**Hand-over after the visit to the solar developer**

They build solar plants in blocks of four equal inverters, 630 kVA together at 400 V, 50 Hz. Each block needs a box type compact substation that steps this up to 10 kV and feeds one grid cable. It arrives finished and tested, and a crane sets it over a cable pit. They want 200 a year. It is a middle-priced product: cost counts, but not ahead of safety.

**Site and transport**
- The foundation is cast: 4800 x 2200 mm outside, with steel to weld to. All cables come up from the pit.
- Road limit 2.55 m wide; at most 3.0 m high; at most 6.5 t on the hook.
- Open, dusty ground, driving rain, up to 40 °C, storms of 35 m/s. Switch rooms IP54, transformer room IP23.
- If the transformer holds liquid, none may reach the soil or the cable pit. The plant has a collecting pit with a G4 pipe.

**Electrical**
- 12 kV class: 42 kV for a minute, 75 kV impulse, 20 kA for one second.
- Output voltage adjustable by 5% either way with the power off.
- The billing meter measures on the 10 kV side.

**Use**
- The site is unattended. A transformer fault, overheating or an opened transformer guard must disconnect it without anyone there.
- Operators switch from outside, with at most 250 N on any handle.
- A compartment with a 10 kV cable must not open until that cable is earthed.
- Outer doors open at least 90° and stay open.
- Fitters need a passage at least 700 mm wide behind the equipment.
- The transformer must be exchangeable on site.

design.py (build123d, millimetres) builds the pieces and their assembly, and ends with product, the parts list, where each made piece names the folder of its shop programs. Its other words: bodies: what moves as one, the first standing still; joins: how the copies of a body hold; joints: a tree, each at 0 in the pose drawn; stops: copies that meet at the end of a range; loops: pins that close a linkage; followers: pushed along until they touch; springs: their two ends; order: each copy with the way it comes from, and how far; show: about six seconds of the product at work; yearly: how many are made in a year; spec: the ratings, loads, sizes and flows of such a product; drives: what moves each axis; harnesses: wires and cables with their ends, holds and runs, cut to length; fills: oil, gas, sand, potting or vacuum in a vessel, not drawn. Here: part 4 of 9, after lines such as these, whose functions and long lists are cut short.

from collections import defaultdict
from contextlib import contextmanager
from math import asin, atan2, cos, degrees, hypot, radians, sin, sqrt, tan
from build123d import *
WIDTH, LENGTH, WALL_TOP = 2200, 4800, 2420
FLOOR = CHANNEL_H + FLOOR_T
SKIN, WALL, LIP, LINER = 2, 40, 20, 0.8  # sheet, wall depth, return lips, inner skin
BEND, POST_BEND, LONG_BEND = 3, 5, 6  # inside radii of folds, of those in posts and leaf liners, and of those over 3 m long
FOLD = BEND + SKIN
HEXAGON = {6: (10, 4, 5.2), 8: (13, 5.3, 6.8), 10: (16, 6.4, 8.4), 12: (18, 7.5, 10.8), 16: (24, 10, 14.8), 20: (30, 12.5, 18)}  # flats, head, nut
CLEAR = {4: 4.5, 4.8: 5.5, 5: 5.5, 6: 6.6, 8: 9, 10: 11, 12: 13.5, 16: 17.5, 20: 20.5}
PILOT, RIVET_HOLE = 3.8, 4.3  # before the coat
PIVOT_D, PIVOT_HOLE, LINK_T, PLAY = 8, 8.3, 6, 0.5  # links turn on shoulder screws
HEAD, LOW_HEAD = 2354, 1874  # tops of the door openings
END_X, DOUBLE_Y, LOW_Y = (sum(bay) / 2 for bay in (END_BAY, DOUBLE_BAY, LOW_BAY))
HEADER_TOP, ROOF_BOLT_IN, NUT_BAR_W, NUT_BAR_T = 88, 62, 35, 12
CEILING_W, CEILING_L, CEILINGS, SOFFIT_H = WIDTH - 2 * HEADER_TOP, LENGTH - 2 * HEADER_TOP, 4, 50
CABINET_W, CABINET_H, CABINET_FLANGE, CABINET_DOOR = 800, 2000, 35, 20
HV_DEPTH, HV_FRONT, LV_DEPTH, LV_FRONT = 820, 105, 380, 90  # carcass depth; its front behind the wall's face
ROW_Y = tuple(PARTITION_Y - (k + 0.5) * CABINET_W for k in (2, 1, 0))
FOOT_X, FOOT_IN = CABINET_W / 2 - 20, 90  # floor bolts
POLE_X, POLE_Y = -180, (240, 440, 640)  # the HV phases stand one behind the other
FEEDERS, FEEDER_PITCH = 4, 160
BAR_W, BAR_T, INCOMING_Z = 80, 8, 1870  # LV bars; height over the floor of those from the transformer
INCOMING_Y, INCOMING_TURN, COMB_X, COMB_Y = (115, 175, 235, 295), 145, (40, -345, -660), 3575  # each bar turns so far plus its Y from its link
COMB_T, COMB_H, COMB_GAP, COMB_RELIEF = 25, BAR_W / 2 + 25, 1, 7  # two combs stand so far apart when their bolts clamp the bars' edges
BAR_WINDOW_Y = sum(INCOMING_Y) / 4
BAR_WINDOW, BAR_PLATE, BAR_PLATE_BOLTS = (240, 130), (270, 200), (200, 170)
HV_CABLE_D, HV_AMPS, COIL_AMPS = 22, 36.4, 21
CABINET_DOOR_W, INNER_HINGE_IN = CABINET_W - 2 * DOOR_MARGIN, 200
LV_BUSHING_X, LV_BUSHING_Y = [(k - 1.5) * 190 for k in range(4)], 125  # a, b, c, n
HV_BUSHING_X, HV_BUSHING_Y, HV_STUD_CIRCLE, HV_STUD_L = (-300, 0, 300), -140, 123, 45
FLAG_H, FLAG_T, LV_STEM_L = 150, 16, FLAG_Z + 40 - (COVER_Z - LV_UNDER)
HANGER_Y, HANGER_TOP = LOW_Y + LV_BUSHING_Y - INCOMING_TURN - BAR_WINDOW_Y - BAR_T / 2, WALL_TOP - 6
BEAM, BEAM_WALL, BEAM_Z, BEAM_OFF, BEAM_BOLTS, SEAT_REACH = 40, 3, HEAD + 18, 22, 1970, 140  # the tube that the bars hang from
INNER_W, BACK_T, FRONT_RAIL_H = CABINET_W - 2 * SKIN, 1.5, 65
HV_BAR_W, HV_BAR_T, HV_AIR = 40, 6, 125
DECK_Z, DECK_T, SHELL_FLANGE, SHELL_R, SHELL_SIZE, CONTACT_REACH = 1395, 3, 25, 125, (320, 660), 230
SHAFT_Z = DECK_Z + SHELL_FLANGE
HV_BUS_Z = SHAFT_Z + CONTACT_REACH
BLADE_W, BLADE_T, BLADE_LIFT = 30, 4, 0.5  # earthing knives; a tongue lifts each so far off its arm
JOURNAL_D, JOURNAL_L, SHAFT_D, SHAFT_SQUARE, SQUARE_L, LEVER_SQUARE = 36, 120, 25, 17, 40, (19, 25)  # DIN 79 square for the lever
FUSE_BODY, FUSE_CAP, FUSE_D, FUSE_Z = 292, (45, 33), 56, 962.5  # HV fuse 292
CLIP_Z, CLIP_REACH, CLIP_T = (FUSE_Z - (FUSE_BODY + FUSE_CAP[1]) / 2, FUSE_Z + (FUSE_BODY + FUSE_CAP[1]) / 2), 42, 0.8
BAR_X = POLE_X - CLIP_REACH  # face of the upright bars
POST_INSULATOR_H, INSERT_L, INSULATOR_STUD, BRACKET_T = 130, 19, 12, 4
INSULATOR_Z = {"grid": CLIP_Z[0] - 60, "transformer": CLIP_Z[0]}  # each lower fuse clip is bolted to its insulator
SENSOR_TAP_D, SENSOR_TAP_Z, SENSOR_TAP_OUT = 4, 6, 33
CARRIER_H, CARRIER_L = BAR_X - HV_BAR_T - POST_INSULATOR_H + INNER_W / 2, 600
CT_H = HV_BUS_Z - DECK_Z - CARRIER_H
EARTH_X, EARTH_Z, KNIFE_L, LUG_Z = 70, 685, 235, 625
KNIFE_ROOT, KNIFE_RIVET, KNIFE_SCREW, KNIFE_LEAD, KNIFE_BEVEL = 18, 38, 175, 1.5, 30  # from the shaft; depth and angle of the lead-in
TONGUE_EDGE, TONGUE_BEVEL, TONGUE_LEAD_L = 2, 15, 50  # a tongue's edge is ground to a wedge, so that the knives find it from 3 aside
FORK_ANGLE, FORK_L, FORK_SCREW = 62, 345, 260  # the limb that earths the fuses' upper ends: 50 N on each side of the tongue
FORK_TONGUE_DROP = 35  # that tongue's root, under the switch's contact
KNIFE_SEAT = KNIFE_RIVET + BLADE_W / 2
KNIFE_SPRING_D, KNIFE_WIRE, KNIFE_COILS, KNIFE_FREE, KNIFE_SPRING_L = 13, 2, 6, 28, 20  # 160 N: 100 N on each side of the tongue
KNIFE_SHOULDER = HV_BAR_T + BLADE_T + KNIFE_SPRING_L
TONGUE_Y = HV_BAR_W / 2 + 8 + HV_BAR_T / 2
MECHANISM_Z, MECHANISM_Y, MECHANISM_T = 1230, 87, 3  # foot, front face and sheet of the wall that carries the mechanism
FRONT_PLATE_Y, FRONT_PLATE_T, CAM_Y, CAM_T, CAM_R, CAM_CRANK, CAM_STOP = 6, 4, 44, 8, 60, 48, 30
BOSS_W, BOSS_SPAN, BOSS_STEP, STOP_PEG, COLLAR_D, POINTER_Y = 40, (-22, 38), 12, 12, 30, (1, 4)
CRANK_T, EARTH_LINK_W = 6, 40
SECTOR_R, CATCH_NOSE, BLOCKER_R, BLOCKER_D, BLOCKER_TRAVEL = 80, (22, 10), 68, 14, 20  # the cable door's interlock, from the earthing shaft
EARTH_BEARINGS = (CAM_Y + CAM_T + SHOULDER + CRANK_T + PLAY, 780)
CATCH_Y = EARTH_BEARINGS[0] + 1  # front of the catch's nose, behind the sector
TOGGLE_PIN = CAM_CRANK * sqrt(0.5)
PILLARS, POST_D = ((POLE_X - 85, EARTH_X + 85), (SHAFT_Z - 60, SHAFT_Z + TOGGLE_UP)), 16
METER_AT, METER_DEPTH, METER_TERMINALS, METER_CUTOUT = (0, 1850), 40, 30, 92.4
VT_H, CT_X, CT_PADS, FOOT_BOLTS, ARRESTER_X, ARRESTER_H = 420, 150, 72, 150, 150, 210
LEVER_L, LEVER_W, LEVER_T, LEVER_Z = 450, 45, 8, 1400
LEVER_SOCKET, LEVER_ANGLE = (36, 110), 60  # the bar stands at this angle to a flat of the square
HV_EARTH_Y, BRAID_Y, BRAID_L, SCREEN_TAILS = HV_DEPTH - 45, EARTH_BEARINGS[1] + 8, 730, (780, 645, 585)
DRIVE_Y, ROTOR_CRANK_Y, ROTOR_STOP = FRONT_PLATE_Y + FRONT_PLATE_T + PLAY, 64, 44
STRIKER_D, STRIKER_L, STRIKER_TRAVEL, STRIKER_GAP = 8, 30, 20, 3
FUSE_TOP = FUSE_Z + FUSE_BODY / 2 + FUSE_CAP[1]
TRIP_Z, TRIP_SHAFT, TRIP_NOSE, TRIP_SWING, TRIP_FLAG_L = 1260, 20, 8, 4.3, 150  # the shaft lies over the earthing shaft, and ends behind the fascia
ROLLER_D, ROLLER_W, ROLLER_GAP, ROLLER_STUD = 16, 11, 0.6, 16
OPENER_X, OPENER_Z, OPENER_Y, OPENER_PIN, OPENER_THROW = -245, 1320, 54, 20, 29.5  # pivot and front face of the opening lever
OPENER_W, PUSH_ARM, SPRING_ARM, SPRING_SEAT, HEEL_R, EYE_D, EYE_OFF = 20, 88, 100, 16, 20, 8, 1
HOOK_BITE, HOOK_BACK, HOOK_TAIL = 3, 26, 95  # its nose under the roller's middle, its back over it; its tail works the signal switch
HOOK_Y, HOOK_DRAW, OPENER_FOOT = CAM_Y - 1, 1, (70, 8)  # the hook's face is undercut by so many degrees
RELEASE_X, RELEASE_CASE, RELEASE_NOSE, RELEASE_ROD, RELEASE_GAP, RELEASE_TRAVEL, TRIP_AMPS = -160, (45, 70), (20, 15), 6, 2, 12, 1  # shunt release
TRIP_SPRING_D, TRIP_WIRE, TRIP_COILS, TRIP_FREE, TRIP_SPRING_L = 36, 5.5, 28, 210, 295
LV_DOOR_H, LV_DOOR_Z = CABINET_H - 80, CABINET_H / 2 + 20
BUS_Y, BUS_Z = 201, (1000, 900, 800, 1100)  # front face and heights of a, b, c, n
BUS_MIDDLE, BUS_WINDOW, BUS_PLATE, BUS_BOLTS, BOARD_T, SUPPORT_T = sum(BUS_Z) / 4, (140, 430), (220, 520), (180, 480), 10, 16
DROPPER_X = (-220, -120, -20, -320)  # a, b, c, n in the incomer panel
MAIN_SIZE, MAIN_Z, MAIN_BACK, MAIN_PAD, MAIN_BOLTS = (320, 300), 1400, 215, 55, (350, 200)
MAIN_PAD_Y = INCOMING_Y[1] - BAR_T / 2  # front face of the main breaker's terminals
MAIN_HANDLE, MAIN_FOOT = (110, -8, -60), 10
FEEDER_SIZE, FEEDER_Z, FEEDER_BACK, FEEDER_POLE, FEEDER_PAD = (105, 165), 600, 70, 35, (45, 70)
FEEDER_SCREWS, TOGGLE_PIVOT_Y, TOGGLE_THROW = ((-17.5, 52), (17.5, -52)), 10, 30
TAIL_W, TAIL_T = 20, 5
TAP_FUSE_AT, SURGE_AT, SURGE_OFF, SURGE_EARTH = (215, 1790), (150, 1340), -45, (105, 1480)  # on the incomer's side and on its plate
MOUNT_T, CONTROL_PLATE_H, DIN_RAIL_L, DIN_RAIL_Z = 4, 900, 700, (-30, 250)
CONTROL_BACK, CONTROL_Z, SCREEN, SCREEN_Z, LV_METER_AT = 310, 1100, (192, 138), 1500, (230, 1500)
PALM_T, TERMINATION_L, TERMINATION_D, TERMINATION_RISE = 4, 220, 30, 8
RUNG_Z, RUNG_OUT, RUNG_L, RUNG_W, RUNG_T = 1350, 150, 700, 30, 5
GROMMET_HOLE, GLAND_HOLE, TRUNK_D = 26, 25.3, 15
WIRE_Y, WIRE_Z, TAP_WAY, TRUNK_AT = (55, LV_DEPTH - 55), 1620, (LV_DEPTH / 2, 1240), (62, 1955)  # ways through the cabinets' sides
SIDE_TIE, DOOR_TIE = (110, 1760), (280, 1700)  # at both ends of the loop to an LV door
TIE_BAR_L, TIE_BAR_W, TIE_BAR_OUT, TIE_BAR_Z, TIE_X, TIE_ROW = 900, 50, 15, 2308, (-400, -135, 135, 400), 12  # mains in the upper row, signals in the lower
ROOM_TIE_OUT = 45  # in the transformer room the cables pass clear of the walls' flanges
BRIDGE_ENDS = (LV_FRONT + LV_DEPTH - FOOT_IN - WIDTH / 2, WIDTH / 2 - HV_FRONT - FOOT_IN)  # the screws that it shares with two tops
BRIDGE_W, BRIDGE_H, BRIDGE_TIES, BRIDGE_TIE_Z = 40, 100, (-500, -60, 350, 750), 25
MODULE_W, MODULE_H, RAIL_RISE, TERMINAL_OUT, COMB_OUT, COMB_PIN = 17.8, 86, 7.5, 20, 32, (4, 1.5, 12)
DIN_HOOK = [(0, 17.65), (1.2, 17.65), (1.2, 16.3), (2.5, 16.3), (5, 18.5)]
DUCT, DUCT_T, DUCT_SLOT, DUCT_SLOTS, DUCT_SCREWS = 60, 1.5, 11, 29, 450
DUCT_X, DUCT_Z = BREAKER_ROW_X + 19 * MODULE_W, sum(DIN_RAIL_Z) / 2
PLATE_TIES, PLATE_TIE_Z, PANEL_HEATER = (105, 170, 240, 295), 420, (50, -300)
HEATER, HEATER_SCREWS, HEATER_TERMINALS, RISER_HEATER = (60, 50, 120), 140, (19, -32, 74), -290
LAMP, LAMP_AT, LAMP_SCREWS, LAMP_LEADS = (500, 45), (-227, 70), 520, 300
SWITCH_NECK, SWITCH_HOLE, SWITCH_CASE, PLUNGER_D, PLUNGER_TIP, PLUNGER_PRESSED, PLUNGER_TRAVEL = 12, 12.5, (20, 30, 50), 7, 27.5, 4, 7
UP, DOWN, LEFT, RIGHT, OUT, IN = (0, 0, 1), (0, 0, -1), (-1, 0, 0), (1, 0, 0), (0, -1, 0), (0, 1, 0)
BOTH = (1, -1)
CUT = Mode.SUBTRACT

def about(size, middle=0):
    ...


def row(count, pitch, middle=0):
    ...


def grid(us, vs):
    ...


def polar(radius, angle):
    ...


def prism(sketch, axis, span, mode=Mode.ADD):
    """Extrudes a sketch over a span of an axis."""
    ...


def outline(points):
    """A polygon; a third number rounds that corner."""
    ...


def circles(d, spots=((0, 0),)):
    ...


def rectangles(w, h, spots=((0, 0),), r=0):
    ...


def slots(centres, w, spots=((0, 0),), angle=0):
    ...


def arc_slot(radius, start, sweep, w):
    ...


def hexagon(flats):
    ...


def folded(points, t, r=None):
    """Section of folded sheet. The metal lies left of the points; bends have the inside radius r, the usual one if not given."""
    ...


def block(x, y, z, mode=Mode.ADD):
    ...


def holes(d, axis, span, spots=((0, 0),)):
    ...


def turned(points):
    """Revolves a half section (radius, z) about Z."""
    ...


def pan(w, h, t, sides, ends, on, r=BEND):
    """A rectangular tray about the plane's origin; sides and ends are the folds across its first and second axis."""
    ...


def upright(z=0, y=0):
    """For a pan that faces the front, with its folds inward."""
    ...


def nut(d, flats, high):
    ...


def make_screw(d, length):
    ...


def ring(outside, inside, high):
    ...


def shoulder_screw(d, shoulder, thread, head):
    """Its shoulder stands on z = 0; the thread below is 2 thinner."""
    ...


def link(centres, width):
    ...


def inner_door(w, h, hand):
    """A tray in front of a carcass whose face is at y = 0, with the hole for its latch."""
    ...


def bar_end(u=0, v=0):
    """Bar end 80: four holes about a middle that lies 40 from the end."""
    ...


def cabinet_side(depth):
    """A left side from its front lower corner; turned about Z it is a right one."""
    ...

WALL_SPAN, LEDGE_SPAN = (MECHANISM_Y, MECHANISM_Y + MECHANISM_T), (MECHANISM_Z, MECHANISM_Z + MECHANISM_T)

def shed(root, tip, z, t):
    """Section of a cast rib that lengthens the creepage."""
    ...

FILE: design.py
def make_post_insulator():
    """It stands on a stud; the tap of its capacitor feeds the live indicator."""
    sheds = [corner for z in row(5, 22, POST_INSULATOR_H / 2) for corner in shed(21, 37, z, 12)]
    with BuildPart() as p:
        turned([(0, -INSULATOR_STUD), (5, -INSULATOR_STUD), (5, 0), (27, 0), *sheds, (22, POST_INSULATOR_H), (0, POST_INSULATOR_H)])
        prism(circles(SENSOR_TAP_D, [(0, SENSOR_TAP_Z)]), "Y", (0, SENSOR_TAP_OUT))
        holes(10, "Z", (POST_INSULATOR_H - INSERT_L, POST_INSULATOR_H))
    return p.part


def hv_angle(drop):
    """A bar that lies under a level face at the pole's axis and turns down behind the fuse clips."""
    back = -CLIP_REACH - HV_BAR_T
    with BuildPart() as p:
        prism(folded([(HV_BAR_W / 2, 0), (back, 0), (back, -drop - HV_BAR_W / 2)], HV_BAR_T, 8), "Y", about(HV_BAR_W))
        fillet(p.edges().filter_by(Axis.X).group_by(Axis.Z)[0] + p.edges().filter_by(Axis.Z).group_by(Axis.X)[-1], 10)
        holes(CLEAR[10], "Z", (-HV_BAR_T, 0))
        holes(CLEAR[10], "X", (back, -CLIP_REACH), [(0, -drop)])
    return p.part


def tongue_wedge(edge, inward, axis, span):
    """Bevels both faces of a tongue along X or Z; its metal lies inward (1 or -1) of the edge."""
    deep = (HV_BAR_T - TONGUE_EDGE) / 2 / tan(radians(TONGUE_BEVEL))
    for s in BOTH:
        corners = [(edge, TONGUE_Y + s * TONGUE_EDGE / 2), (edge, TONGUE_Y + s * HV_BAR_T / 2), (edge + inward * deep, TONGUE_Y + s * HV_BAR_T / 2)]
        prism(outline(corners if axis == "Z" else [c[::-1] for c in corners]), axis, span, CUT)


def tongue_section(tip, back):
    """A tongue is folded forward from the edge of an upright bar."""
    y = TONGUE_Y + HV_BAR_T / 2
    return folded([(tip, y), (back, y), (back, HV_BAR_W / 2 - 1)], HV_BAR_T, 8)


FORK_REACH = polar(FORK_L - BLADE_W / 2, 180 - FORK_ANGLE)
FORK_TONGUE_X, FORK_TONGUE_FOOT = round(EARTH_X + FORK_REACH[0] - POLE_X), round(EARTH_Z + FORK_REACH[1] - BLADE_W / 2 - SHAFT_Z + CONTACT_REACH)


def fuse_bracket_blank():
    (near, far), (low, high) = about(BLADE_W, FORK_TONGUE_X), about(BLADE_W, -FORK_TONGUE_DROP)
    angle = hv_angle(SHAFT_Z - CONTACT_REACH - CLIP_Z[1])
    with BuildPart() as p:
        add(angle)
        prism(tongue_section(0, -CLIP_REACH - HV_BAR_T), "Z", (low, high))
        prism(outline([(0, high), (far, high, 40), (far, FORK_TONGUE_FOOT, 3), (near, FORK_TONGUE_FOOT, 8), (near, low, 10), (0, low)]), "Y",
              about(HV_BAR_T, TONGUE_Y))
    return p.part


def make_fuse_bracket():
    """Carries a fuse's upper clip. Its tongue hangs down to the second limb of the earthing knives."""
    blank = fuse_bracket_blank()
    with BuildPart() as p:
        add(blank)
        tongue_wedge(FORK_TONGUE_X + BLADE_W / 2, -1, "Z", (FORK_TONGUE_FOOT, FORK_TONGUE_FOOT + TONGUE_LEAD_L))
    return p.part


def make_metering_dropper():
    """From under a busbar down to its voltage transformer."""
    back, drop = -CLIP_REACH - HV_BAR_T, HV_BUS_Z - CARRIER_H - VT_H
    with BuildPart() as p:
        prism(folded([(HV_BAR_W / 2, 0), (back, 0), (back, -drop), (HV_BAR_W / 2, -drop)], HV_BAR_T, 8), "Y", about(HV_BAR_W))
        fillet(p.edges().filter_by(Axis.Z).group_by(Axis.X)[-1], 10)
        holes(CLEAR[10], "Z", (-drop, 0))
    return p.part


TONGUE_END = EARTH_X - KNIFE_L + 28 - BAR_X


def cable_terminal(bar, room):
    """The foot of a bar takes its insulator and the cable's lug; the earthing knives close on its tongue."""
    with BuildPart() as p:
        prism(tongue_section(TONGUE_END, -HV_BAR_T), "Z", about(BLADE_W))
        fillet(p.edges().filter_by(Axis.Y).group_by(Axis.X)[-1], 3)
        add(bar)
        holes(CLEAR[10], "X", (-HV_BAR_T, 0), [(0, INSULATOR_Z[room] - EARTH_Z)])
        holes(CLEAR[12], "X", (-HV_BAR_T, 0), [(0, LUG_Z - EARTH_Z)])
    return p.part


def grid_dropper_blank():
    top = SHAFT_Z - CONTACT_REACH
    return cable_terminal(Pos(CLIP_REACH, 0, top - EARTH_Z) * hv_angle(top - LUG_Z), "grid")


def clip_terminal_blank():
    with BuildPart() as bar:
        prism(rectangles(HV_BAR_W, CLIP_Z[0] - LUG_Z + HV_BAR_W, [(0, (CLIP_Z[0] + LUG_Z) / 2 - EARTH_Z)], 10), "X", (-HV_BAR_T, 0))
    return cable_terminal(bar.part, "transformer")


def wedged_terminal(blank):
    with BuildPart() as p:
        add(blank)
        tongue_wedge(BLADE_W / 2, -1, "X", (TONGUE_END - TONGUE_LEAD_L, TONGUE_END))
    return p.part


def make_grid_dropper():
    return wedged_terminal(grid_dropper_blank())


def make_clip_terminal():
    return wedged_terminal(clip_terminal_blank())


def make_fuse_clip():  # HV clips 292; its jaws are drawn 0.2 into the cap
    grip, lean = FUSE_CAP[0] / 2 - 0.2, radians(25)
    belly = grip / cos(lean)
    half = [(CLIP_REACH + 24, 23), (CLIP_REACH + 14, belly - 14 * tan(lean), 3), (CLIP_REACH, belly, grip), (CLIP_REACH - 21, belly - 21 * tan(lean), 3),
            (CLIP_T, belly - 21 * tan(lean), 2)]
    with BuildPart() as p:
        prism(folded([(u, -v, *r) for u, v, *r in half] + half[::-1], CLIP_T), "Z", about(28))
        holes(CLEAR[10], "X", (0, CLIP_T))
    return p.part


def make_hv_fuse():  # HV fuse 292
    (cap, long), body = FUSE_CAP, FUSE_BODY / 2
    half = [(0, body + long), (cap / 2, body + long, 1.5), (cap / 2, body), (FUSE_D / 2, body, 2)]
    with BuildPart() as p:
        turned(half + [(r, -z, *edge) for r, z, *edge in half[::-1]])
        holes(STRIKER_D + 0.1, "Z", (body + long - STRIKER_L, body + long))
        holes(STRIKER_D + 4.1, "Z", (body + long - STRIKER_L, body + long - STRIKER_L + 4 + STRIKER_TRAVEL))
    return p.part


def hv_busbar(xs):
    """From the metering cubicle's middle."""
    with BuildPart() as p:
        prism(slots(xs[-1] - xs[0], HV_BAR_W, [((xs[0] + xs[-1]) / 2, 0)]), "Z", (0, HV_BAR_T))
        prism(slots(4, CLEAR[10], grid(xs, [0])), "Z", (0, HV_BAR_T), CUT)
    return p.part


def make_hv_busbar():
    return hv_busbar([POLE_X - CABINET_W, POLE_X, CT_X - CT_PADS / 2])


def make_hv_feeder_bar():
    return hv_busbar([CT_X + CT_PADS / 2, POLE_X + CABINET_W])


def make_earthing_shaft():
    front, rear = EARTH_BEARINGS
    with BuildPart() as p:
        prism(circles(SHAFT_D), "Y", (front + BRACKET_T + PLAY, rear - PLAY))
        prism(circles(20), "Y", (front - PLAY - CRANK_T, BRAID_Y))
        holes(10, "Y", (BRAID_Y - 27, BRAID_Y))
    return p.part


def make_earthing_crank():
    """Its sector lies in the door's catch until the knives are home; its trailing edge then stands just under the blocking bolt."""
    through = (-CRANK_T, 0)
    quarter = rectangles(SECTOR_R + 10, SECTOR_R, [(5 - SECTOR_R / 2, -(SECTOR_R + BLOCKER_D) / 2 - 1)])
    with BuildPart() as p:
        prism(slots(CAM_CRANK, 34, [(CAM_CRANK / 2, 0)]) + circles(50), "Y", through)
        prism(Rot(Z=-45) * (circles(2 * SECTOR_R) & quarter), "Y", through)
        holes(20.1, "Y", through)
        holes(6, "Y", through, [(CAM_CRANK, 0)])
    return p.part


def make_door_catch():
    """About the earthing shaft. Its nose hooks behind the sector, and holds the blocking bolt back while the door is shut."""
    (bite, thick), root, rim = CATCH_NOSE, SKIN - CABINET_DOOR, -SECTOR_R - 8
    tip, back = bite - SECTOR_R, CATCH_Y + thick
    with BuildPart() as p:
        prism(outline([(rim, root), (rim, CATCH_Y, 1), (tip, CATCH_Y, 1), (tip, back, 1), (rim - 20, back, 8), (rim - 55, root)]), "Z", about(CRANK_T))
    return p.part


def make_blocker_case():
    """Its plate is welded to the earthing shaft's front bracket."""
    foot, mouth, r = EARTH_BEARINGS[0] + BRACKET_T, CATCH_Y + CATCH_NOSE[1] + 1.5, BLOCKER_D / 2 + 6
    with BuildPart() as p:
        prism(circles(2 * r), "Y", (mouth, mouth + 70))
        block(about(36), (foot, mouth + 70), (r - 2, r + 6))
        holes(BLOCKER_D + 0.1, "Y", (mouth, mouth + 45))
        holes(BLOCKER_D + 4.1, "Y", (mouth + 41 - BLOCKER_TRAVEL, mouth + 45))
    return p.part


def make_blocker_bolt():
    """Follows the opening door into the sector's way: the earth stays on, and so the selector keeps the switch open."""
    tip = CATCH_Y + CATCH_NOSE[1]
    with BuildPart() as p:
        prism(circles(BLOCKER_D), "Y", (tip, tip + 46.5))
        prism(circles(BLOCKER_D + 4), "Y", (tip + 42.5, tip + 46.5))
    return p.part


def make_operating_lever():
    with BuildPart() as p:
        prism(slots(LEVER_L, LEVER_W, [(LEVER_L / 2, 0)]), "Z", (0, LEVER_T))
    return p.part

def make_lever_socket():
    """Holds the bar out in front of the selector, the doors and the row's filler."""
    (d, long), flats = LEVER_SOCKET, LEVER_SQUARE[0] + 0.3
    with BuildPart() as p:
        prism(circles(d), "Z", (0, long))
        holes(d - 8, "Z", (0, long - LEVER_SQUARE[1]))
        prism(rectangles(flats, flats), "Z", (0, long), CUT)
    return p.part


def make_lever_ledge():
    """On the end of the HV row, in the maintenance room."""
    out = LEVER_W + 3 * FOLD
    with BuildPart() as p:
        prism(folded([(-out, 20), (-out, -SKIN), (0, -SKIN), (0, 20)], SKIN), "X", about(LEVER_L + LEVER_W))
    return p.part


def make_earthing_link():
    """Wide in the middle, so that it pushes the knives off their tongues without buckling."""
    centres, belly = SHAFT_Z - EARTH_Z, EARTH_LINK_W / 2
    ends, half = link(centres, 20), [(10, 70), (belly, 130), (belly, centres - 130), (10, centres - 70)]
    with BuildPart() as p:
        add(ends)
        prism(outline(half + [(-x, z) for x, z in half[::-1]]), "Y", (0, LINK_T))
    return p.part


ONE_LIMB = [(0, KNIFE_L, KNIFE_SCREW)]  # angle, length and screw of each limb
TWO_LIMBS = [*ONE_LIMB, (FORK_ANGLE, FORK_L, FORK_SCREW)]


def knife_arm_blank(limbs):
    through = about(HV_BAR_T)
    with BuildPart() as p:
        prism(circles(SHAFT_D + 20), "Y", through)
        for angle, _, screw in limbs:
            prism(slots(screw, BLADE_W, [polar(screw / 2, 90 - angle)], 90 - angle), "Y", through)
        holes(SHAFT_D + 0.1, "Y", through)
        holes(8.2, "Y", through, [polar(r, 90 - angle) for angle, _, screw in limbs for r in (KNIFE_RIVET, screw)])
    return p.part


def knife_arm(limbs):
    """Its seat is as thick as the tongue. Its shank is thinner, and stops the sprung knives when they leave the tongue."""
    blank = knife_arm_blank(limbs)
    with BuildPart() as p:
        add(blank)
        for (angle, length, _), s in grid(limbs, BOTH):
            shank = Rot(Z=-angle) * rectangles(2 * BLADE_W, length, [(0, KNIFE_SEAT + length / 2)])
            prism(shank, "Y", (s * (HV_BAR_T / 2 - BLADE_LIFT), s * HV_BAR_T), CUT)
    return p.part


def make_knife_arm():
    return knife_arm(ONE_LIMB)


def make_forked_arm():
    return knife_arm(TWO_LIMBS)


def knife_blank(screw_hole, fork=0):
    """`fork` is the side (1 or -1) to which a second limb branches off, clear of the arm's weld."""
    through, screws = (0, BLADE_T), [(0, KNIFE_SCREW)]
    with BuildPart() as p:
        prism(slots(KNIFE_L - KNIFE_ROOT - BLADE_W, BLADE_W, [(0, (KNIFE_L + KNIFE_ROOT) / 2)], 90), "Z", through)
        if fork:
            angle, root = 90 - fork * FORK_ANGLE, KNIFE_ROOT + BLADE_W / 2
            prism(slots(FORK_L - KNIFE_ROOT - BLADE_W, BLADE_W, [polar((FORK_L + KNIFE_ROOT) / 2, angle)], angle), "Z", through)
            prism(arc_slot(root, min(90, angle), FORK_ANGLE, BLADE_W), "Z", through)
            fillet([edge for edge in p.edges().filter_by(Axis.Z) if abs(hypot(edge.center().X, edge.center().Y) - KNIFE_ROOT - BLADE_W) < PLAY], 6)
            screws.append(polar(FORK_SCREW, angle))
        holes(8.2, "Z", through, [(0, KNIFE_RIVET)])
        holes(screw_hole, "Z", through, screws)
    return p.part


def knife(screw_hole, fork=0):
    """Its contact face is on top, with a lead-in to run on the tongue."""
    blank = knife_blank(screw_hole, fork)
    with BuildPart() as p:
        add(blank)
        contact = p.faces().sort_by(Axis.Z)[-1]
        chamfer(contact.outer_wire().edges(), KNIFE_LEAD / tan(radians(KNIFE_BEVEL)), KNIFE_LEAD, reference=contact)
    return p.part


def make_earthing_knife():
    return knife(PIVOT_HOLE)


def make_tapped_knife():
    return knife(6)


def make_forked_knife():
    return knife(PIVOT_HOLE, -1)


def make_tapped_forked_knife():
    return knife(6, 1)


def make_knife_spring():
    return ring(KNIFE_SPRING_D, KNIFE_SPRING_D - 2 * KNIFE_WIRE, KNIFE_SPRING_L)


def make_knife_screw():
    return shoulder_screw(PIVOT_D, KNIFE_SHOULDER, 11, (13, 5.5))


def earthing_bracket(end):
    reach = INNER_W / 2 - EARTH_X
    with BuildPart() as p:
        prism(folded([(-reach, 0), (reach, 0), (reach, 40)], BRACKET_T), "Z", about(160))
        prism(outline([(-30, -30, 15), (reach - 20, -80), (reach, -80), (reach, 80), (reach - 20, 80), *end]), "Y", (0, 40), Mode.INTERSECT)
        holes(20.3, "Y", (0, BRACKET_T))
    return p.part


def make_earthing_bracket():
    return earthing_bracket([(-30, 30, 15)])


def make_interlock_bracket():
    """Its arm reaches over the door's catch and carries the blocking bolt."""
    tip = -BLOCKER_R - 24
    return earthing_bracket([(tip, 50, 10), (tip, 9, 4), (-30, 9, 4)])


def make_ct_shelf():
    front, wide = MECHANISM_Y + MECHANISM_T, INNER_W / 2 - CT_X + 90
    with BuildPart() as p:
        pan(wide, HV_DEPTH - 5 - front, DECK_T, (30,), (30,), Plane(((INNER_W - wide) / 2, (HV_DEPTH - 5 + front) / 2, 0), x_dir=RIGHT, z_dir=DOWN))
    return p.part


def instrument_foot():
    prism(rectangles(70, FOOT_BOLTS + 30, r=5), "Z", (0, 8))
    holes(CLEAR[10], "Z", (0, 8), grid([0], about(FOOT_BOLTS)))


def make_voltage_transformer():
    with BuildPart() as p:
        instrument_foot()
        prism(outline([(-80, 8), (150, 8), (150, 170, 40), (-80, 170, 40)]), "Y", about(118))
        turned([(0, 170), (45, 170), (30, 220, 20), (24, VT_H, 4), (0, VT_H)])  # holds its fuse
        block((150, 180), about(80), (15, 60))  # secondary terminals
        holes(10, "Z", (VT_H - 20, VT_H))
    return p.part


def make_hv_current_transformer():
    """Its wound primary ends in the pads P1 and P2, between the two busbars."""
    top, pads = CT_H, grid(about(CT_PADS), [0])
    with BuildPart() as p:
        instrument_foot()
        prism(outline([(-59, 8), (59, 8), (59, top - 4, 30), (-59, top - 4, 30)]), "X", about(130))
        prism(rectangles(50, HV_BAR_W, pads, 5), "Z", (top - 4, top))
        block((65, 90), about(70), (15, 55))  # secondary terminals
        holes(10, "Z", (top - 20, top), pads)
    return p.part


def make_surge_arrester():
    sheds = [corner for z in row(6, 30, 105) for corner in ((22, z - 3), (37, z - 3), (37, z), (22, z + 8))]
    with BuildPart() as p:
        turned([(0, -15), (5, -15), (5, 0), (22, 0), *sheds, (22, ARRESTER_H), (5, ARRESTER_H), (5, ARRESTER_H + 30), (0, ARRESTER_H + 30)])
    return p.part


# ---------------------------------------------------------------- fuse trip
# A blown fuse's striker lifts its arm and turns the trip shaft, or the shunt release lifts the hook. It lets the opening lever go, whose spring
# throws the rotor open, and with it the cam over dead centre; a hand on the drive cannot stop that before the contacts are 2 x 22 apart.
# The lever then bars closing until it is cocked at its own square; it latches only while no striker is out. So the toggle closes unopposed.

def make_fuse_striker():
    with BuildPart() as p:
        turned([(0, -STRIKER_L), (STRIKER_D / 2 + 2, -STRIKER_L), (STRIKER_D / 2 + 2, 4 - STRIKER_L), (STRIKER_D / 2, 4 - STRIKER_L), (STRIKER_D / 2, 0, 2),
                (0, 0)])
    return p.part


def make_trip_shaft():
    """Square between its journals."""
    with BuildPart() as p:
        prism(rectangles(TRIP_SHAFT, TRIP_SHAFT, r=2), "Y", (WALL_SPAN[1] + PLAY, EARTH_BEARINGS[1] - PLAY))
        prism(circles(TRIP_SHAFT - 0.1), "Y", (TRIP_NOSE, BRAID_Y))
    return p.part


def make_striker_arm():
    """Insulating; its toe lies over a fuse's cap."""
    x, z = POLE_X - EARTH_X, FUSE_TOP + STRIKER_GAP - TRIP_Z
    with BuildPart() as p:
        prism(outline([(x - 10, z, 3), (x + 90, z, 40), (32, -10, 15), (10, 32, 15), (x + 75, z + 24, 40), (x + 22, z + 10, 20), (x - 10, z + 10, 3)]), "Y",
              about(BOARD_T))
        prism(rectangles(TRIP_SHAFT + 0.1, TRIP_SHAFT + 0.1, r=2.05), "Y", about(BOARD_T), CUT)
    return p.part


def make_trip_hook():
    """The roller's load draws its undercut face down; the roller cocks under its ramp."""
    face, r, tail = OPENER_X - ROLLER_D / 2 - EARTH_X, ROLLER_D / 2, MECHANISM_Z + PLUNGER_TIP + PLAY - TRIP_Z
    draw = tan(radians(HOOK_DRAW))
    nose = [(face - 40, HOOK_BACK, 2), (face - 40, HOOK_BACK - 6, 2), (face - 8, -HOOK_BITE, 2), (face + HOOK_BITE * draw, -HOOK_BITE), (face - r * draw, r, 2)]
    with BuildPart() as p:
        prism(outline([*nose, (-50, r, 20), (-20, tail, 20), (HOOK_TAIL + 10, tail, 3), (HOOK_TAIL + 10, r + 4, 3), (0, HOOK_BACK, 30)]), "Y", (0, CAM_T))
        prism(circles(TRIP_SHAFT + 18), "Y", (0, CAM_T))
        holes(TRIP_SHAFT, "Y", (0, CAM_T))
    return p.part


def make_shunt_release():
    """Its shoulder lies on z = 0."""
    (case, long), (nose, high) = RELEASE_CASE, RELEASE_NOSE
    with BuildPart() as p:
        turned([(0, -long), (case / 2, -long, 2), (case / 2, 0), (nose / 2, 0), (nose / 2, high), (0, high)])
        holes(RELEASE_ROD + 0.1, "Z", (-20, high))
        holes(20.1, "Z", (5 - long, RELEASE_TRAVEL - 25))
    return p.part


def make_release_plunger():
    foot, tip = 5 - RELEASE_CASE[1], TRIP_Z + ROLLER_D / 2 - RELEASE_GAP - MECHANISM_Z
    with BuildPart() as p:
        turned([(0, foot), (10, foot), (10, -25), (RELEASE_ROD / 2, -25), (RELEASE_ROD / 2, tip, 2), (0, tip)])
    return p.part


def make_release_nut():
    return nut(RELEASE_NOSE[0], HEXAGON[20][0], 10)


def make_trip_flag():
    """Rises while a striker is out."""
    with BuildPart() as p:
        prism(outline([(18, -18, 8), (18, 18, 8), (-18, 18, 8), (-50, 0), (-TRIP_FLAG_L, 0, 2), (-TRIP_FLAG_L, -18, 4)]), "Y", (2, 6))
        prism(circles(TRIP_SHAFT + 6), "Y", (6, TRIP_NOSE + 12))
        holes(TRIP_SHAFT + 0.1, "Y", (TRIP_NOSE, TRIP_NOSE + 12))
    return p.part


def from_opener(x, z):
    """Distance and angle of a place, seen from the opening lever's pivot."""
    return hypot(x - OPENER_X, z - OPENER_Z), degrees(atan2(z - OPENER_Z, x - OPENER_X))


ROTOR_ROLLER = (POLE_X - TOGGLE_PIN, SHAFT_Z - TOGGLE_PIN)
SPRING_KNEE = polar(SPRING_ARM, 180 + OPENER_THROW / 2)
SPRING_HOOK = (SPRING_KNEE[0], SPRING_KNEE[1] + SPRING_SEAT)


def make_opening_lever():
    """Drawn cocked: one arm lies at the rotor's roller, one takes the spring, one carries the latch roller. Its heel stops on a pillar."""
    (reach, toward), (pillar, stands), through = from_opener(*ROTOR_ROLLER), from_opener(PILLARS[0][0], PILLARS[1][0]), (0, CAM_T)
    push, (x, z) = toward + degrees(asin((OPENER_W + ROLLER_D) / 2 / reach)), SPRING_HOOK
    heel = stands + OPENER_THROW + degrees(asin((HEEL_R + POST_D / 2) / pillar))
    with BuildPart() as p:
        with BuildSketch() as arms:
            for length, angle in ((PUSH_ARM, push), (SPRING_ARM, 180 + OPENER_THROW / 2), (OPENER_Z - TRIP_Z, 270)):
                with Locations(polar(length / 2, angle)):
                    SlotCenterToCenter(length, OPENER_W, rotation=angle)
            with Locations((x, z - (SPRING_SEAT + EYE_OFF) / 2)):
                SlotCenterToCenter(SPRING_SEAT - EYE_OFF, OPENER_W, rotation=90)
            with Locations(polar(pillar / 2, heel)):
                SlotCenterToCenter(pillar, 2 * HEEL_R, rotation=heel)
        prism(arms.sketch, "Y", through)
        holes(OPENER_PIN, "Y", through)
        holes(6, "Y", through, [(0, TRIP_Z - OPENER_Z)])
        holes(EYE_D, "Y", through, [(x, z - EYE_OFF)])
    return p.part


def make_opener_pivot():
    """The cocking shaft's rear bearing; its wide foot spreads the spring's load on the wall."""
    length = MECHANISM_Y - OPENER_Y - CAM_T - PLAY
    with BuildPart() as p:
        prism(circles(OPENER_FOOT[0]), "Z", (0, OPENER_FOOT[1]))
        prism(circles(OPENER_PIN + 14), "Z", (0, length))
        holes(OPENER_PIN, "Z", (0, length))
    return p.part


def make_cocking_shaft():
    """Carries the opening lever; thinner where the hook rises under it."""
    (flats, out), neck = LEVER_SQUARE, HOOK_Y - 3
    with BuildPart() as p:
        prism(circles(SHAFT_D - 0.1), "Y", (-out, neck))
        prism(circles(COLLAR_D), "Y", (DRIVE_Y, neck))
        prism(circles(OPENER_PIN - 0.1), "Y", (neck, MECHANISM_Y - 1))
        prism(circles(COLLAR_D) - rectangles(flats, flats), "Y", (-out, POINTER_Y[1]), CUT)
    return p.part


def make_track_roller():
    with BuildPart() as p:
        turned([(0, -ROLLER_STUD), (3, -ROLLER_STUD), (3, 0), (6, 0), (6, ROLLER_GAP), (ROLLER_D / 2, ROLLER_GAP), (ROLLER_D / 2, ROLLER_GAP + ROLLER_W),
                (0, ROLLER_GAP + ROLLER_W)])
        prism(hexagon(4), "Z", (ROLLER_W - 3, ROLLER_GAP + ROLLER_W), CUT)
    return p.part


def make_opening_spring():
    return ring(TRIP_SPRING_D, TRIP_SPRING_D - 2 * TRIP_WIRE, TRIP_SPRING_L)


def make_spring_lug():
    """A cranked strap on the wall; the spring's upper hook hangs in its eye."""
    wall, front = MECHANISM_Y - OPENER_Y - CAM_T / 2, -CAM_T / 2
    with BuildPart() as p:
        prism(folded([(wall - CAM_T, 135), (wall - CAM_T, 75), (front, 35), (front, -12)], CAM_T), "X", about(OPENER_W))
        holes(EYE_D, "Y", about(CAM_T), [(0, EYE_OFF)])
    return p.part


# ---------------------------------------------------------------- LV panels

BUS_SPOTS = grid(about(BUS_BOLTS[0], LV_DEPTH / 2), about(BUS_BOLTS[1], BUS_MIDDLE))
FEEDER_X = row(FEEDERS, FEEDER_PITCH)


def side_tie_slots():
    y, z = SIDE_TIE
    prism(slots(4, 4, [(v, z) for at in (y, LV_DEPTH - y) for v in about(14, at)], 90), "X", (0, SKIN), CUT)


def make_lv_end_side():
    with BuildPart() as p:
        cabinet_side(LV_DEPTH)
        holes(GROMMET_HOLE, "X", (0, SKIN), [TRUNK_AT])
        side_tie_slots()
    return p.part


def make_lv_inner_side():
    with BuildPart() as p:
        cabinet_side(LV_DEPTH)
        prism(rectangles(*BUS_WINDOW, [(LV_DEPTH / 2, BUS_MIDDLE)], 10), "X", (0, SKIN), CUT)
        holes(CLEAR[8], "X", (0, SKIN), BUS_SPOTS)
        holes(GROMMET_HOLE, "X", (0, SKIN), [*grid(WIRE_Y, [WIRE_Z]), TAP_WAY])
        side_tie_slots()
    return p.part


BAR_PLATE_SPOTS = grid(about(BAR_PLATE_BOLTS[0], BAR_WINDOW_Y), about(BAR_PLATE_BOLTS[1], INCOMING_Z))


def make_lv_bar_side():
    with BuildPart() as p:
        cabinet_side(LV_DEPTH)
        prism(rectangles(*BAR_WINDOW, [(BAR_WINDOW_Y, INCOMING_Z)], 6), "X", (0, SKIN), CUT)
        holes(CLEAR[8], "X", (0, SKIN), BAR_PLATE_SPOTS)
        holes(GLAND_HOLE, "X", (0, SKIN), [(WIRE_Y[1], WIRE_Z)])  # gland hole M25
    return p.part


def make_bar_plate():
    """Carries the four bars from the transformer through the partition."""
    with BuildPart() as p:
        prism(rectangles(*BAR_PLATE, [(BAR_WINDOW_Y, INCOMING_Z)], 6), "X", (0, SUPPORT_T))
        prism(slots(BAR_W, BAR_T + 0.4, grid(INCOMING_Y, [INCOMING_Z]), 90), "X", (0, SUPPORT_T), CUT)
        holes(8, "X", (0, SUPPORT_T), BAR_PLATE_SPOTS)
    return p.part


COMB_BARS, LINK_BARS = [y - BAR_WINDOW_Y for y in INCOMING_Y], LV_BUSHING_X  # from the middle of their comb


def comb_bolts(bars):
    """One between the bars of each pair."""
    return [(a + b) / 2 for a, b in zip(bars[::2], bars[1::2])]


def comb(bars, end):
    """Upper half of a clamp, about the bars' middle. Its teeth take a short circuit's force; reliefs let each bar's edge seat on its notch's floor."""
    through, spots = about(COMB_T), grid(bars, [0])
    prism(rectangles(bars[-1] - bars[0] + 2 * end, COMB_H - COMB_GAP / 2, [(0, (COMB_H + COMB_GAP / 2) / 2)], 4), "X", through)
    prism(rectangles(BAR_T + 0.4, BAR_W, spots) + slots(BAR_T + 0.4, COMB_RELIEF, grid(bars, [(BAR_W - COMB_RELIEF) / 2])), "X", through, CUT)
    holes(CLEAR[10], "Z", (0, COMB_H), grid([0], comb_bolts(bars)))


def make_bar_comb():
    with BuildPart() as p:
        comb(COMB_BARS, 30)
    return p.part


def make_link_comb():
    """Two of them tie the bars' ends together beside their flexible links, so that a short circuit's force does not reach the bushings."""
    with BuildPart() as p:
        comb(LINK_BARS, 40)
    return p.part


def make_bar_hanger():
    """A comb with a stem that hooks on the beam."""
    through, floor = about(COMB_T), FLOOR + INCOMING_Z
    with BuildPart() as p:
        comb(COMB_BARS, 30)
        block(through, about(BEAM + 12), (COMB_H, HANGER_TOP - floor))
        fillet(p.edges().filter_by(Axis.X).filter_by_position(Axis.Z, COMB_H, COMB_H).filter_by_position(Axis.Y, -BEAM, BEAM), 10)
        prism(rectangles(BEAM + 8, BEAM + PLAY, [(-BEAM_OFF, BEAM_Z - floor - PLAY / 2)], 3.5), "X", through, CUT)
    return p.part


def make_bar_beam():
    length, bore = CEILING_W - 8, BEAM - 2 * BEAM_WALL
    with BuildPart() as p:
        prism(rectangles(BEAM, BEAM, r=2 * BEAM_WALL) - rectangles(bore, bore, r=BEAM_WALL), "X", about(length))
        holes(CLEAR[12] + 1, "Y", about(BEAM), grid(about(BEAM_BOLTS), [0]))
    return p.part


def make_beam_seat():
    """Welded in a header's hollow."""
    high, r = WALL_TOP - HEAD - SKIN, LONG_BEND + 0.5
    with BuildPart() as p:
        prism(outline([(SEAT_REACH, SKIN, 6), (SEAT_REACH, BEAM, 6), (HEADER_TOP, high), (SKIN, high, r), (SKIN, SKIN, r)]), "X", about(NUT_BAR_T))
        holes(12, "X", about(NUT_BAR_T), [((WIDTH - BEAM_BOLTS) / 2, BEAM_Z - HEAD)])
    return p.part


def bus_board(t, hole):
    prism(rectangles(*BUS_PLATE, [(LV_DEPTH / 2, BUS_MIDDLE)], 6), "X", about(t))
    holes(hole, "X", about(t), BUS_SPOTS)


def make_bus_support():
    with BuildPart() as p:
        bus_board(SUPPORT_T, 8)
        prism(slots(BAR_W - 2, BAR_T + 0.4, grid([BUS_Y + BAR_T / 2], BUS_Z), 90), "X", about(SUPPORT_T), CUT)
    return p.part


def make_bus_end_cover():
    with BuildPart() as p:
        bus_board(BOARD_T, CLEAR[8])
    return p.part


def make_lv_busbar():
    with BuildPart() as p:
        block((min(DROPPER_X) - BAR_W / 2 - CABINET_W, INNER_W / 2 + 3), (0, BAR_T), about(BAR_W))
        holes(CLEAR[12], "Y", (0, BAR_T), [spot for x in DROPPER_X for spot in bar_end(x - CABINET_W)])
        holes(8, "Y", (0, BAR_T), [(x, 5) for feeder in FEEDER_X for x in row(3, FEEDER_POLE, feeder)])
    return p.part


def incoming_bar(k):
    """On edge, from its flexible link round to the incomer panel; about the link's joint."""
    across = LV_FRONT + INCOMING_Y[k] - WIDTH / 2 - (LV_BUSHING_X[k] - FLAG_T / 2 - 1.5 * BAR_T) - BAR_T
    turn, end = -INCOMING_TURN - INCOMING_Y[k], ROW_Y[2] - DROPPER_X[k] - LOW_Y - LV_BUSHING_Y
    with BuildPart() as p:
        prism(folded([(-BAR_T, BAR_W / 2), (-BAR_T, turn), (across, turn), (across, end - BAR_W / 2)], BAR_T, 12), "Z", about(BAR_W))
        holes(CLEAR[12], "X", (across, 0), bar_end(end))
    return p.part


def make_incoming_bar_a():
    return incoming_bar(0)


def make_incoming_bar_b():
    return incoming_bar(1)


def make_incoming_bar_c():
    return incoming_bar(2)


def make_incoming_bar_n():
    return incoming_bar(3)


def dropper(low, high, shift, knee, spots):
    """An upright bar about its lower end's middle plane; above the knee it lies further in by shift."""
    y = BAR_T / 2
    points = [(y, low), (y, knee), (y + shift, knee + abs(shift)), (y + shift, high)] if shift else [(y, low), (y, high)]
    with BuildPart() as p:
        prism(folded(points, BAR_T, 12), "X", about(BAR_W))
        holes(CLEAR[12], "Y", about(2 * abs(shift) + BAR_T), spots)
    return p.part


def main_pad(way):
    """Bolts of the main breaker's upper (1) or lower (-1) terminal."""
    return grid(about(40), [MAIN_Z + way * (MAIN_SIZE[1] / 2 + 28)])


def main_dropper(shift):
    return dropper(main_pad(1)[0][1] - 20, INCOMING_Z + BAR_W / 2, shift, INCOMING_Z - 130, main_pad(1) + bar_end(0, INCOMING_Z))


def make_straight_dropper():
    return main_dropper(0)


def make_cranked_dropper():
    return main_dropper(INCOMING_Y[2] - INCOMING_Y[1])


def make_neutral_dropper():
    shift = INCOMING_Y[3] - BAR_T - (BUS_Y + 1.5 * BAR_T)
    return dropper(BUS_Z[3] - BAR_W / 2, INCOMING_Z + BAR_W / 2, shift, BUS_Z[3] + 55, bar_end(0, BUS_Z[3]) + bar_end(0, INCOMING_Z))


def bus_dropper(k):
    return dropper(BUS_Z[k] - BAR_W / 2, main_pad(-1)[0][1] + 20, 0, 0, main_pad(-1) + bar_end(0, BUS_Z[k]))


def make_bus_dropper_a():
    return bus_dropper(0)


def make_bus_dropper_b():
    return bus_dropper(1)


def make_bus_dropper_c():
    return bus_dropper(2)


def make_nut_plate():
    """Spreads the pressure behind a bar joint."""
    with BuildPart() as p:
        prism(rectangles(BAR_W - 4, BAR_W - 4, r=6), "Z", (0, NUT_BAR_T))
        holes(12, "Z", (0, NUT_BAR_T), bar_end())
    return p.part


def make_bus_spacer():
    with BuildPart() as p:
        prism(rectangles(BAR_W, BAR_W), "Y", (MAIN_PAD_Y - BUS_Y, 0))
        holes(CLEAR[12], "Y", (MAIN_PAD_Y - BUS_Y, 0), bar_end())
    return p.part


def feeder_tail(k):
    """From a feeder's upper terminal to its bar."""
    y, rise = FEEDER_PAD[0], BUS_Z[k] + 5 - FEEDER_Z - FEEDER_PAD[1]
    with BuildPart() as p:
        prism(folded([(y, -10), (y, rise - 35), (BUS_Y, rise - 35), (BUS_Y, rise + 18)], TAIL_T), "X", about(TAIL_W))
        holes(CLEAR[8], "Y", (0, BUS_Y), [(0, 0), (0, rise)])
    return p.part


def make_feeder_tail_a():
    return feeder_tail(0)


def make_feeder_tail_b():
    return feeder_tail(1)


def make_feeder_tail_c():
    return feeder_tail(2)


def mounting_plate(high, d, spots):
    with BuildPart() as p:
        pan(INNER_W, high, MOUNT_T, (25,), (25,), upright(), MOUNT_T)
        holes(d, "Y", (0, MOUNT_T), spots)
    return p.part


def make_main_plate():
    plate = mounting_plate(MAIN_BOLTS[1] + 50, CLEAR[8], grid(about(MAIN_BOLTS[0], DROPPER_X[1]), about(MAIN_BOLTS[1])))
    with BuildPart() as p:
        add(plate)
        holes(8, "Y", (0, MOUNT_T), [(SURGE_EARTH[0], SURGE_EARTH[1] - MAIN_Z)])
    return p.part


def make_feeder_plate():
    return mounting_plate(FEEDER_SIZE[1], 4, [(x + u, v) for x in FEEDER_X for u, v in FEEDER_SCREWS])


def make_control_plate():
    screws = grid(about(DIN_RAIL_L - 75), DIN_RAIL_Z) + grid(about(DUCT_SCREWS, DUCT_X), [DUCT_Z]) + grid(PANEL_HEATER[:1],
                                                                                                          about(HEATER_SCREWS, PANEL_HEATER[1]))
    plate = mounting_plate(CONTROL_PLATE_H, 4, screws)
    with BuildPart() as p:
        add(plate)
        prism(slots(4, 4, [(u, PLATE_TIE_Z) for x in PLATE_TIES for u in about(14, x)], 90), "Y", (0, MOUNT_T), CUT)
    return p.part


def make_din_rail(length=DIN_RAIL_L):  # DIN rail 35 x 7.5
    with BuildPart() as p:
        prism(folded([(-6.5, -17.5), (-6.5, -13.5), (0, -13.5), (0, 13.5), (-6.5, 13.5), (-6.5, 17.5)], 1, 0.8), "X", about(length))
        prism(slots(9.7, 5.3, grid(row(length // 25, 25), [0])), "Y", (-1, 0), CUT)
    return p.part


MAIN_TERMINALS = [(x - DROPPER_X[1] + u, z - MAIN_Z) for x in DROPPER_X[:3] for way in BOTH for u, z in main_pad(way)]
MAIN_FIXING = grid(*map(about, MAIN_BOLTS))
FEEDER_TERMINALS = grid(row(3, FEEDER_POLE), about(2 * FEEDER_PAD[1]))


def make_main_breaker():
    (w, h), (x, y, z) = MAIN_SIZE, MAIN_HANDLE
    with BuildPart() as p:
        prism(rectangles(w, h, r=4), "Y", (20, MAIN_BACK))
        prism(rectangles(w - 50, h - 50, r=8), "Y", (-16, 20))
        prism(rectangles(MAIN_BOLTS[0] + 24, MAIN_BOLTS[1] + 30), "Y", (MAIN_BACK - MAIN_FOOT, MAIN_BACK))
        prism(rectangles(70, h + 2 * MAIN_PAD, grid(row(3, DROPPER_X[1] - DROPPER_X[0]), [0])), "Y", (MAIN_PAD_Y, MAIN_PAD_Y + 20))
        prism(rectangles(60, 170, [(-90, 10)], 3), "Y", (-16, -14), CUT)  # trip unit
        prism(circles(26, grid((-10, 40), [50])), "Y", (-17.5, -16))  # close and open buttons
        block(about(20.4, x), (-16, 4), (z - 14, z + 150), CUT)
        prism(circles(6, [(y, z)]), "X", about(22, x))
        holes(12, "Y", (MAIN_PAD_Y, MAIN_PAD_Y + 20), MAIN_TERMINALS)
        holes(8, "Y", (MAIN_BACK - MAIN_FOOT, MAIN_BACK), MAIN_FIXING)
    return p.part


def make_charging_handle():
    with BuildPart() as p:
        prism(slots(135, 14, [(0, 67.5)], 90), "X", about(20))
        holes(6.1, "X", about(20))
    return p.part


def make_feeder_breaker():
    y = FEEDER_PAD[0]
    with BuildPart() as p:
        prism(rectangles(*FEEDER_SIZE, r=2), "Y", (2, FEEDER_BACK))
        prism(rectangles(70, 88, r=3), "Y", (-16, 2))
        prism(rectangles(25, 26, FEEDER_TERMINALS), "Y", (2, y), CUT)
        holes(8, "Y", (y, y + 14), FEEDER_TERMINALS)
        block(about(14.4), (-16, TOGGLE_PIVOT_Y + 10), about(27), CUT)
        prism(circles(5, [(TOGGLE_PIVOT_Y, 0)]), "X", about(16))
        holes(CLEAR[4], "Y", (2, FEEDER_BACK), FEEDER_SCREWS)
    return p.part


def make_feeder_toggle():
    with BuildPart() as p:
        prism(slots(36, 12, [(-18, 0)]), "X", about(14))
        holes(5.1, "X", about(14))
    return p.part


def make_breaker_screw():
    return make_screw(4, 75)


def make_lv_current_transformer():
    with BuildPart() as p:
        prism(rectangles(116, 76, r=12), "Z", (0, 44))
        prism(rectangles(BAR_W + 2, 12), "Z", (0, 44), CUT)  # CT window 80
        for s in BOTH:
            block(about(20), (s * BAR_T / 2, s * 16), (44, 50))  # its clamps
    return p.part


def lv_door(w, h, spots, more=()):
    with BuildPart() as p:
        inner_door(CABINET_DOOR_W, LV_DOOR_H, 1)
        for size, at in (((w, h), spots), *more):
            prism(rectangles(*size, [(x, z - LV_DOOR_Z) for x, z in at]), "Y", (-CABINET_DOOR, 0), CUT)
        prism(rectangles(120, 6, grid(row(4, 150), row(5, 20, 150 - LV_DOOR_H / 2))), "Y", (-CABINET_DOOR, 0), CUT)  # air inlet
    return p.part


def make_incomer_door():
    return lv_door(MAIN_SIZE[0] - 44, MAIN_SIZE[1] - 44, [(DROPPER_X[1], MAIN_Z)], [((92.4, 92.4), [LV_METER_AT])])  # cutout 92 for a meter with a 96 bezel


def make_feeder_door():
    return lv_door(60, 78, grid(FEEDER_X, [FEEDER_Z]))


def make_control_door():
    return lv_door(*SCREEN, [(0, SCREEN_Z)])


def make_touch_screen():
    w, h = SCREEN
    with BuildPart() as p:
        prism(rectangles(w + 12, h + 12, r=4), "Y", (-6, 0))
        prism(rectangles(154, 86), "Y", (-6, -5.5), CUT)
        prism(rectangles(w - 0.8, h - 0.8), "Y", (0, METER_DEPTH))
        prism(rectangles(40, METER_TERMINALS), "Y", (METER_DEPTH, METER_DEPTH + 18))
        prism(rectangles(3, 30, grid(about(w - 2.4), [0])), "Y", (SKIN + 0.1, 20))  # spring catches
    return p.part


# ---------------------------------------------------------------- HV cables

def make_cable_termination():  # lug M12
    """Its palm lies on z = 0; the cable leaves toward -Y."""
    axis = [(0, TERMINATION_RISE)]
    with BuildPart() as p:
        prism(slots(20, 24, [(0, -10)], 90), "Z", (0, PALM_T))
        prism(circles(14, axis), "Y", (-60, -26))
        prism(circles(TERMINATION_D, axis), "Y", (-TERMINATION_L, -60))
        holes(13, "Z", (0, PALM_T))
    return p.part


def cable_bar(length, width, out, t, tie_slots):
    """A flat bar that stands off a wall on two feet."""
    half = length / 2
    with BuildPart() as p:
        section = [(-half - 40, 0), (-half, 0), (-half, out - t), (half, out - t), (half, 0), (half + 40, 0)]
        prism(folded(section, t), "Z", about(width))
        prism(tie_slots, "Y", (out - t, out), CUT)
    return p.part


def make_cable_rung():
    return cable_bar(RUNG_L, RUNG_W, RUNG_OUT, RUNG_T, slots(6, 6, [(u, 0) for x in HV_BUSHING_X for u in about(HV_CABLE_D, x)], 90))


# ---------------------------------------------------------------- auxiliaries

def tie_slots(xs, z=0):
    return slots(4, 3, grid(xs, about(10, z)))


def make_tie_bar():
    return cable_bar(TIE_BAR_L, TIE_BAR_W, ROOM_TIE_OUT, SKIN, tie_slots(TIE_X, TIE_ROW) + tie_slots(TIE_X, -TIE_ROW))


def make_riser_bar():
    """Carries a cubicle's heater, and keeps its wires away from the HV parts."""
    return cable_bar(TIE_BAR_L, RUNG_W, TIE_BAR_OUT, SKIN, tie_slots(TIE_X) + circles(PILOT, grid(about(HEATER_SCREWS, RISER_HEATER), [0])))


def make_tie_bridge():
    return cable_bar(40, 20, TIE_BAR_OUT, SKIN, tie_slots([0]))


def make_wall_bridge():
    return cable_bar(60, 20, ROOM_TIE_OUT, SKIN, tie_slots([0]))

def make_cable_bridge():
    """Lies on both rows and carries the lamp and the cables over the aisle."""
    (left, right), (x, z), web = BRIDGE_ENDS, LAMP_AT, (BRIDGE_W / 2 - SKIN, BRIDGE_W / 2)
    with BuildPart() as p:
        prism(folded([(-BRIDGE_W / 2, 0), (BRIDGE_W / 2, 0), (BRIDGE_W / 2, BRIDGE_H)], SKIN), "X", (left - 20, right + 20))
        holes(CLEAR[4.8], "Z", (0, SKIN), grid((*BRIDGE_ENDS, right - HV_DEPTH + 2 * FOOT_IN), [0]))
        holes(PILOT, "Y", web, grid(about(LAMP_SCREWS, x), [z]))
        holes(20, "Y", web, grid(about(LAMP_LEADS, x), [z]))
        prism(tie_slots(BRIDGE_TIES, BRIDGE_TIE_Z), "Y", web, CUT)
    return p.part


def make_grommet(bundle):
    bore, neck = bundle / 2, GROMMET_HOLE / 2
    with BuildPart() as p:
        turned([(bore, 3), (neck + 4, 3), (neck + 4, 0), (neck, 0), (neck, -2 * SKIN), (neck + 1.2, -2 * SKIN), (neck - 2, -10), (bore, -10)])
    return p.part


def din_device(width, depth=44):  # DIN foot; its floor lies on y = 0
    block(about(width), (-depth, 5), about(MODULE_H))
    prism(outline(DIN_HOOK + [(y, -z) for y, z in DIN_HOOK[::-1]]), "X", about(width), CUT)
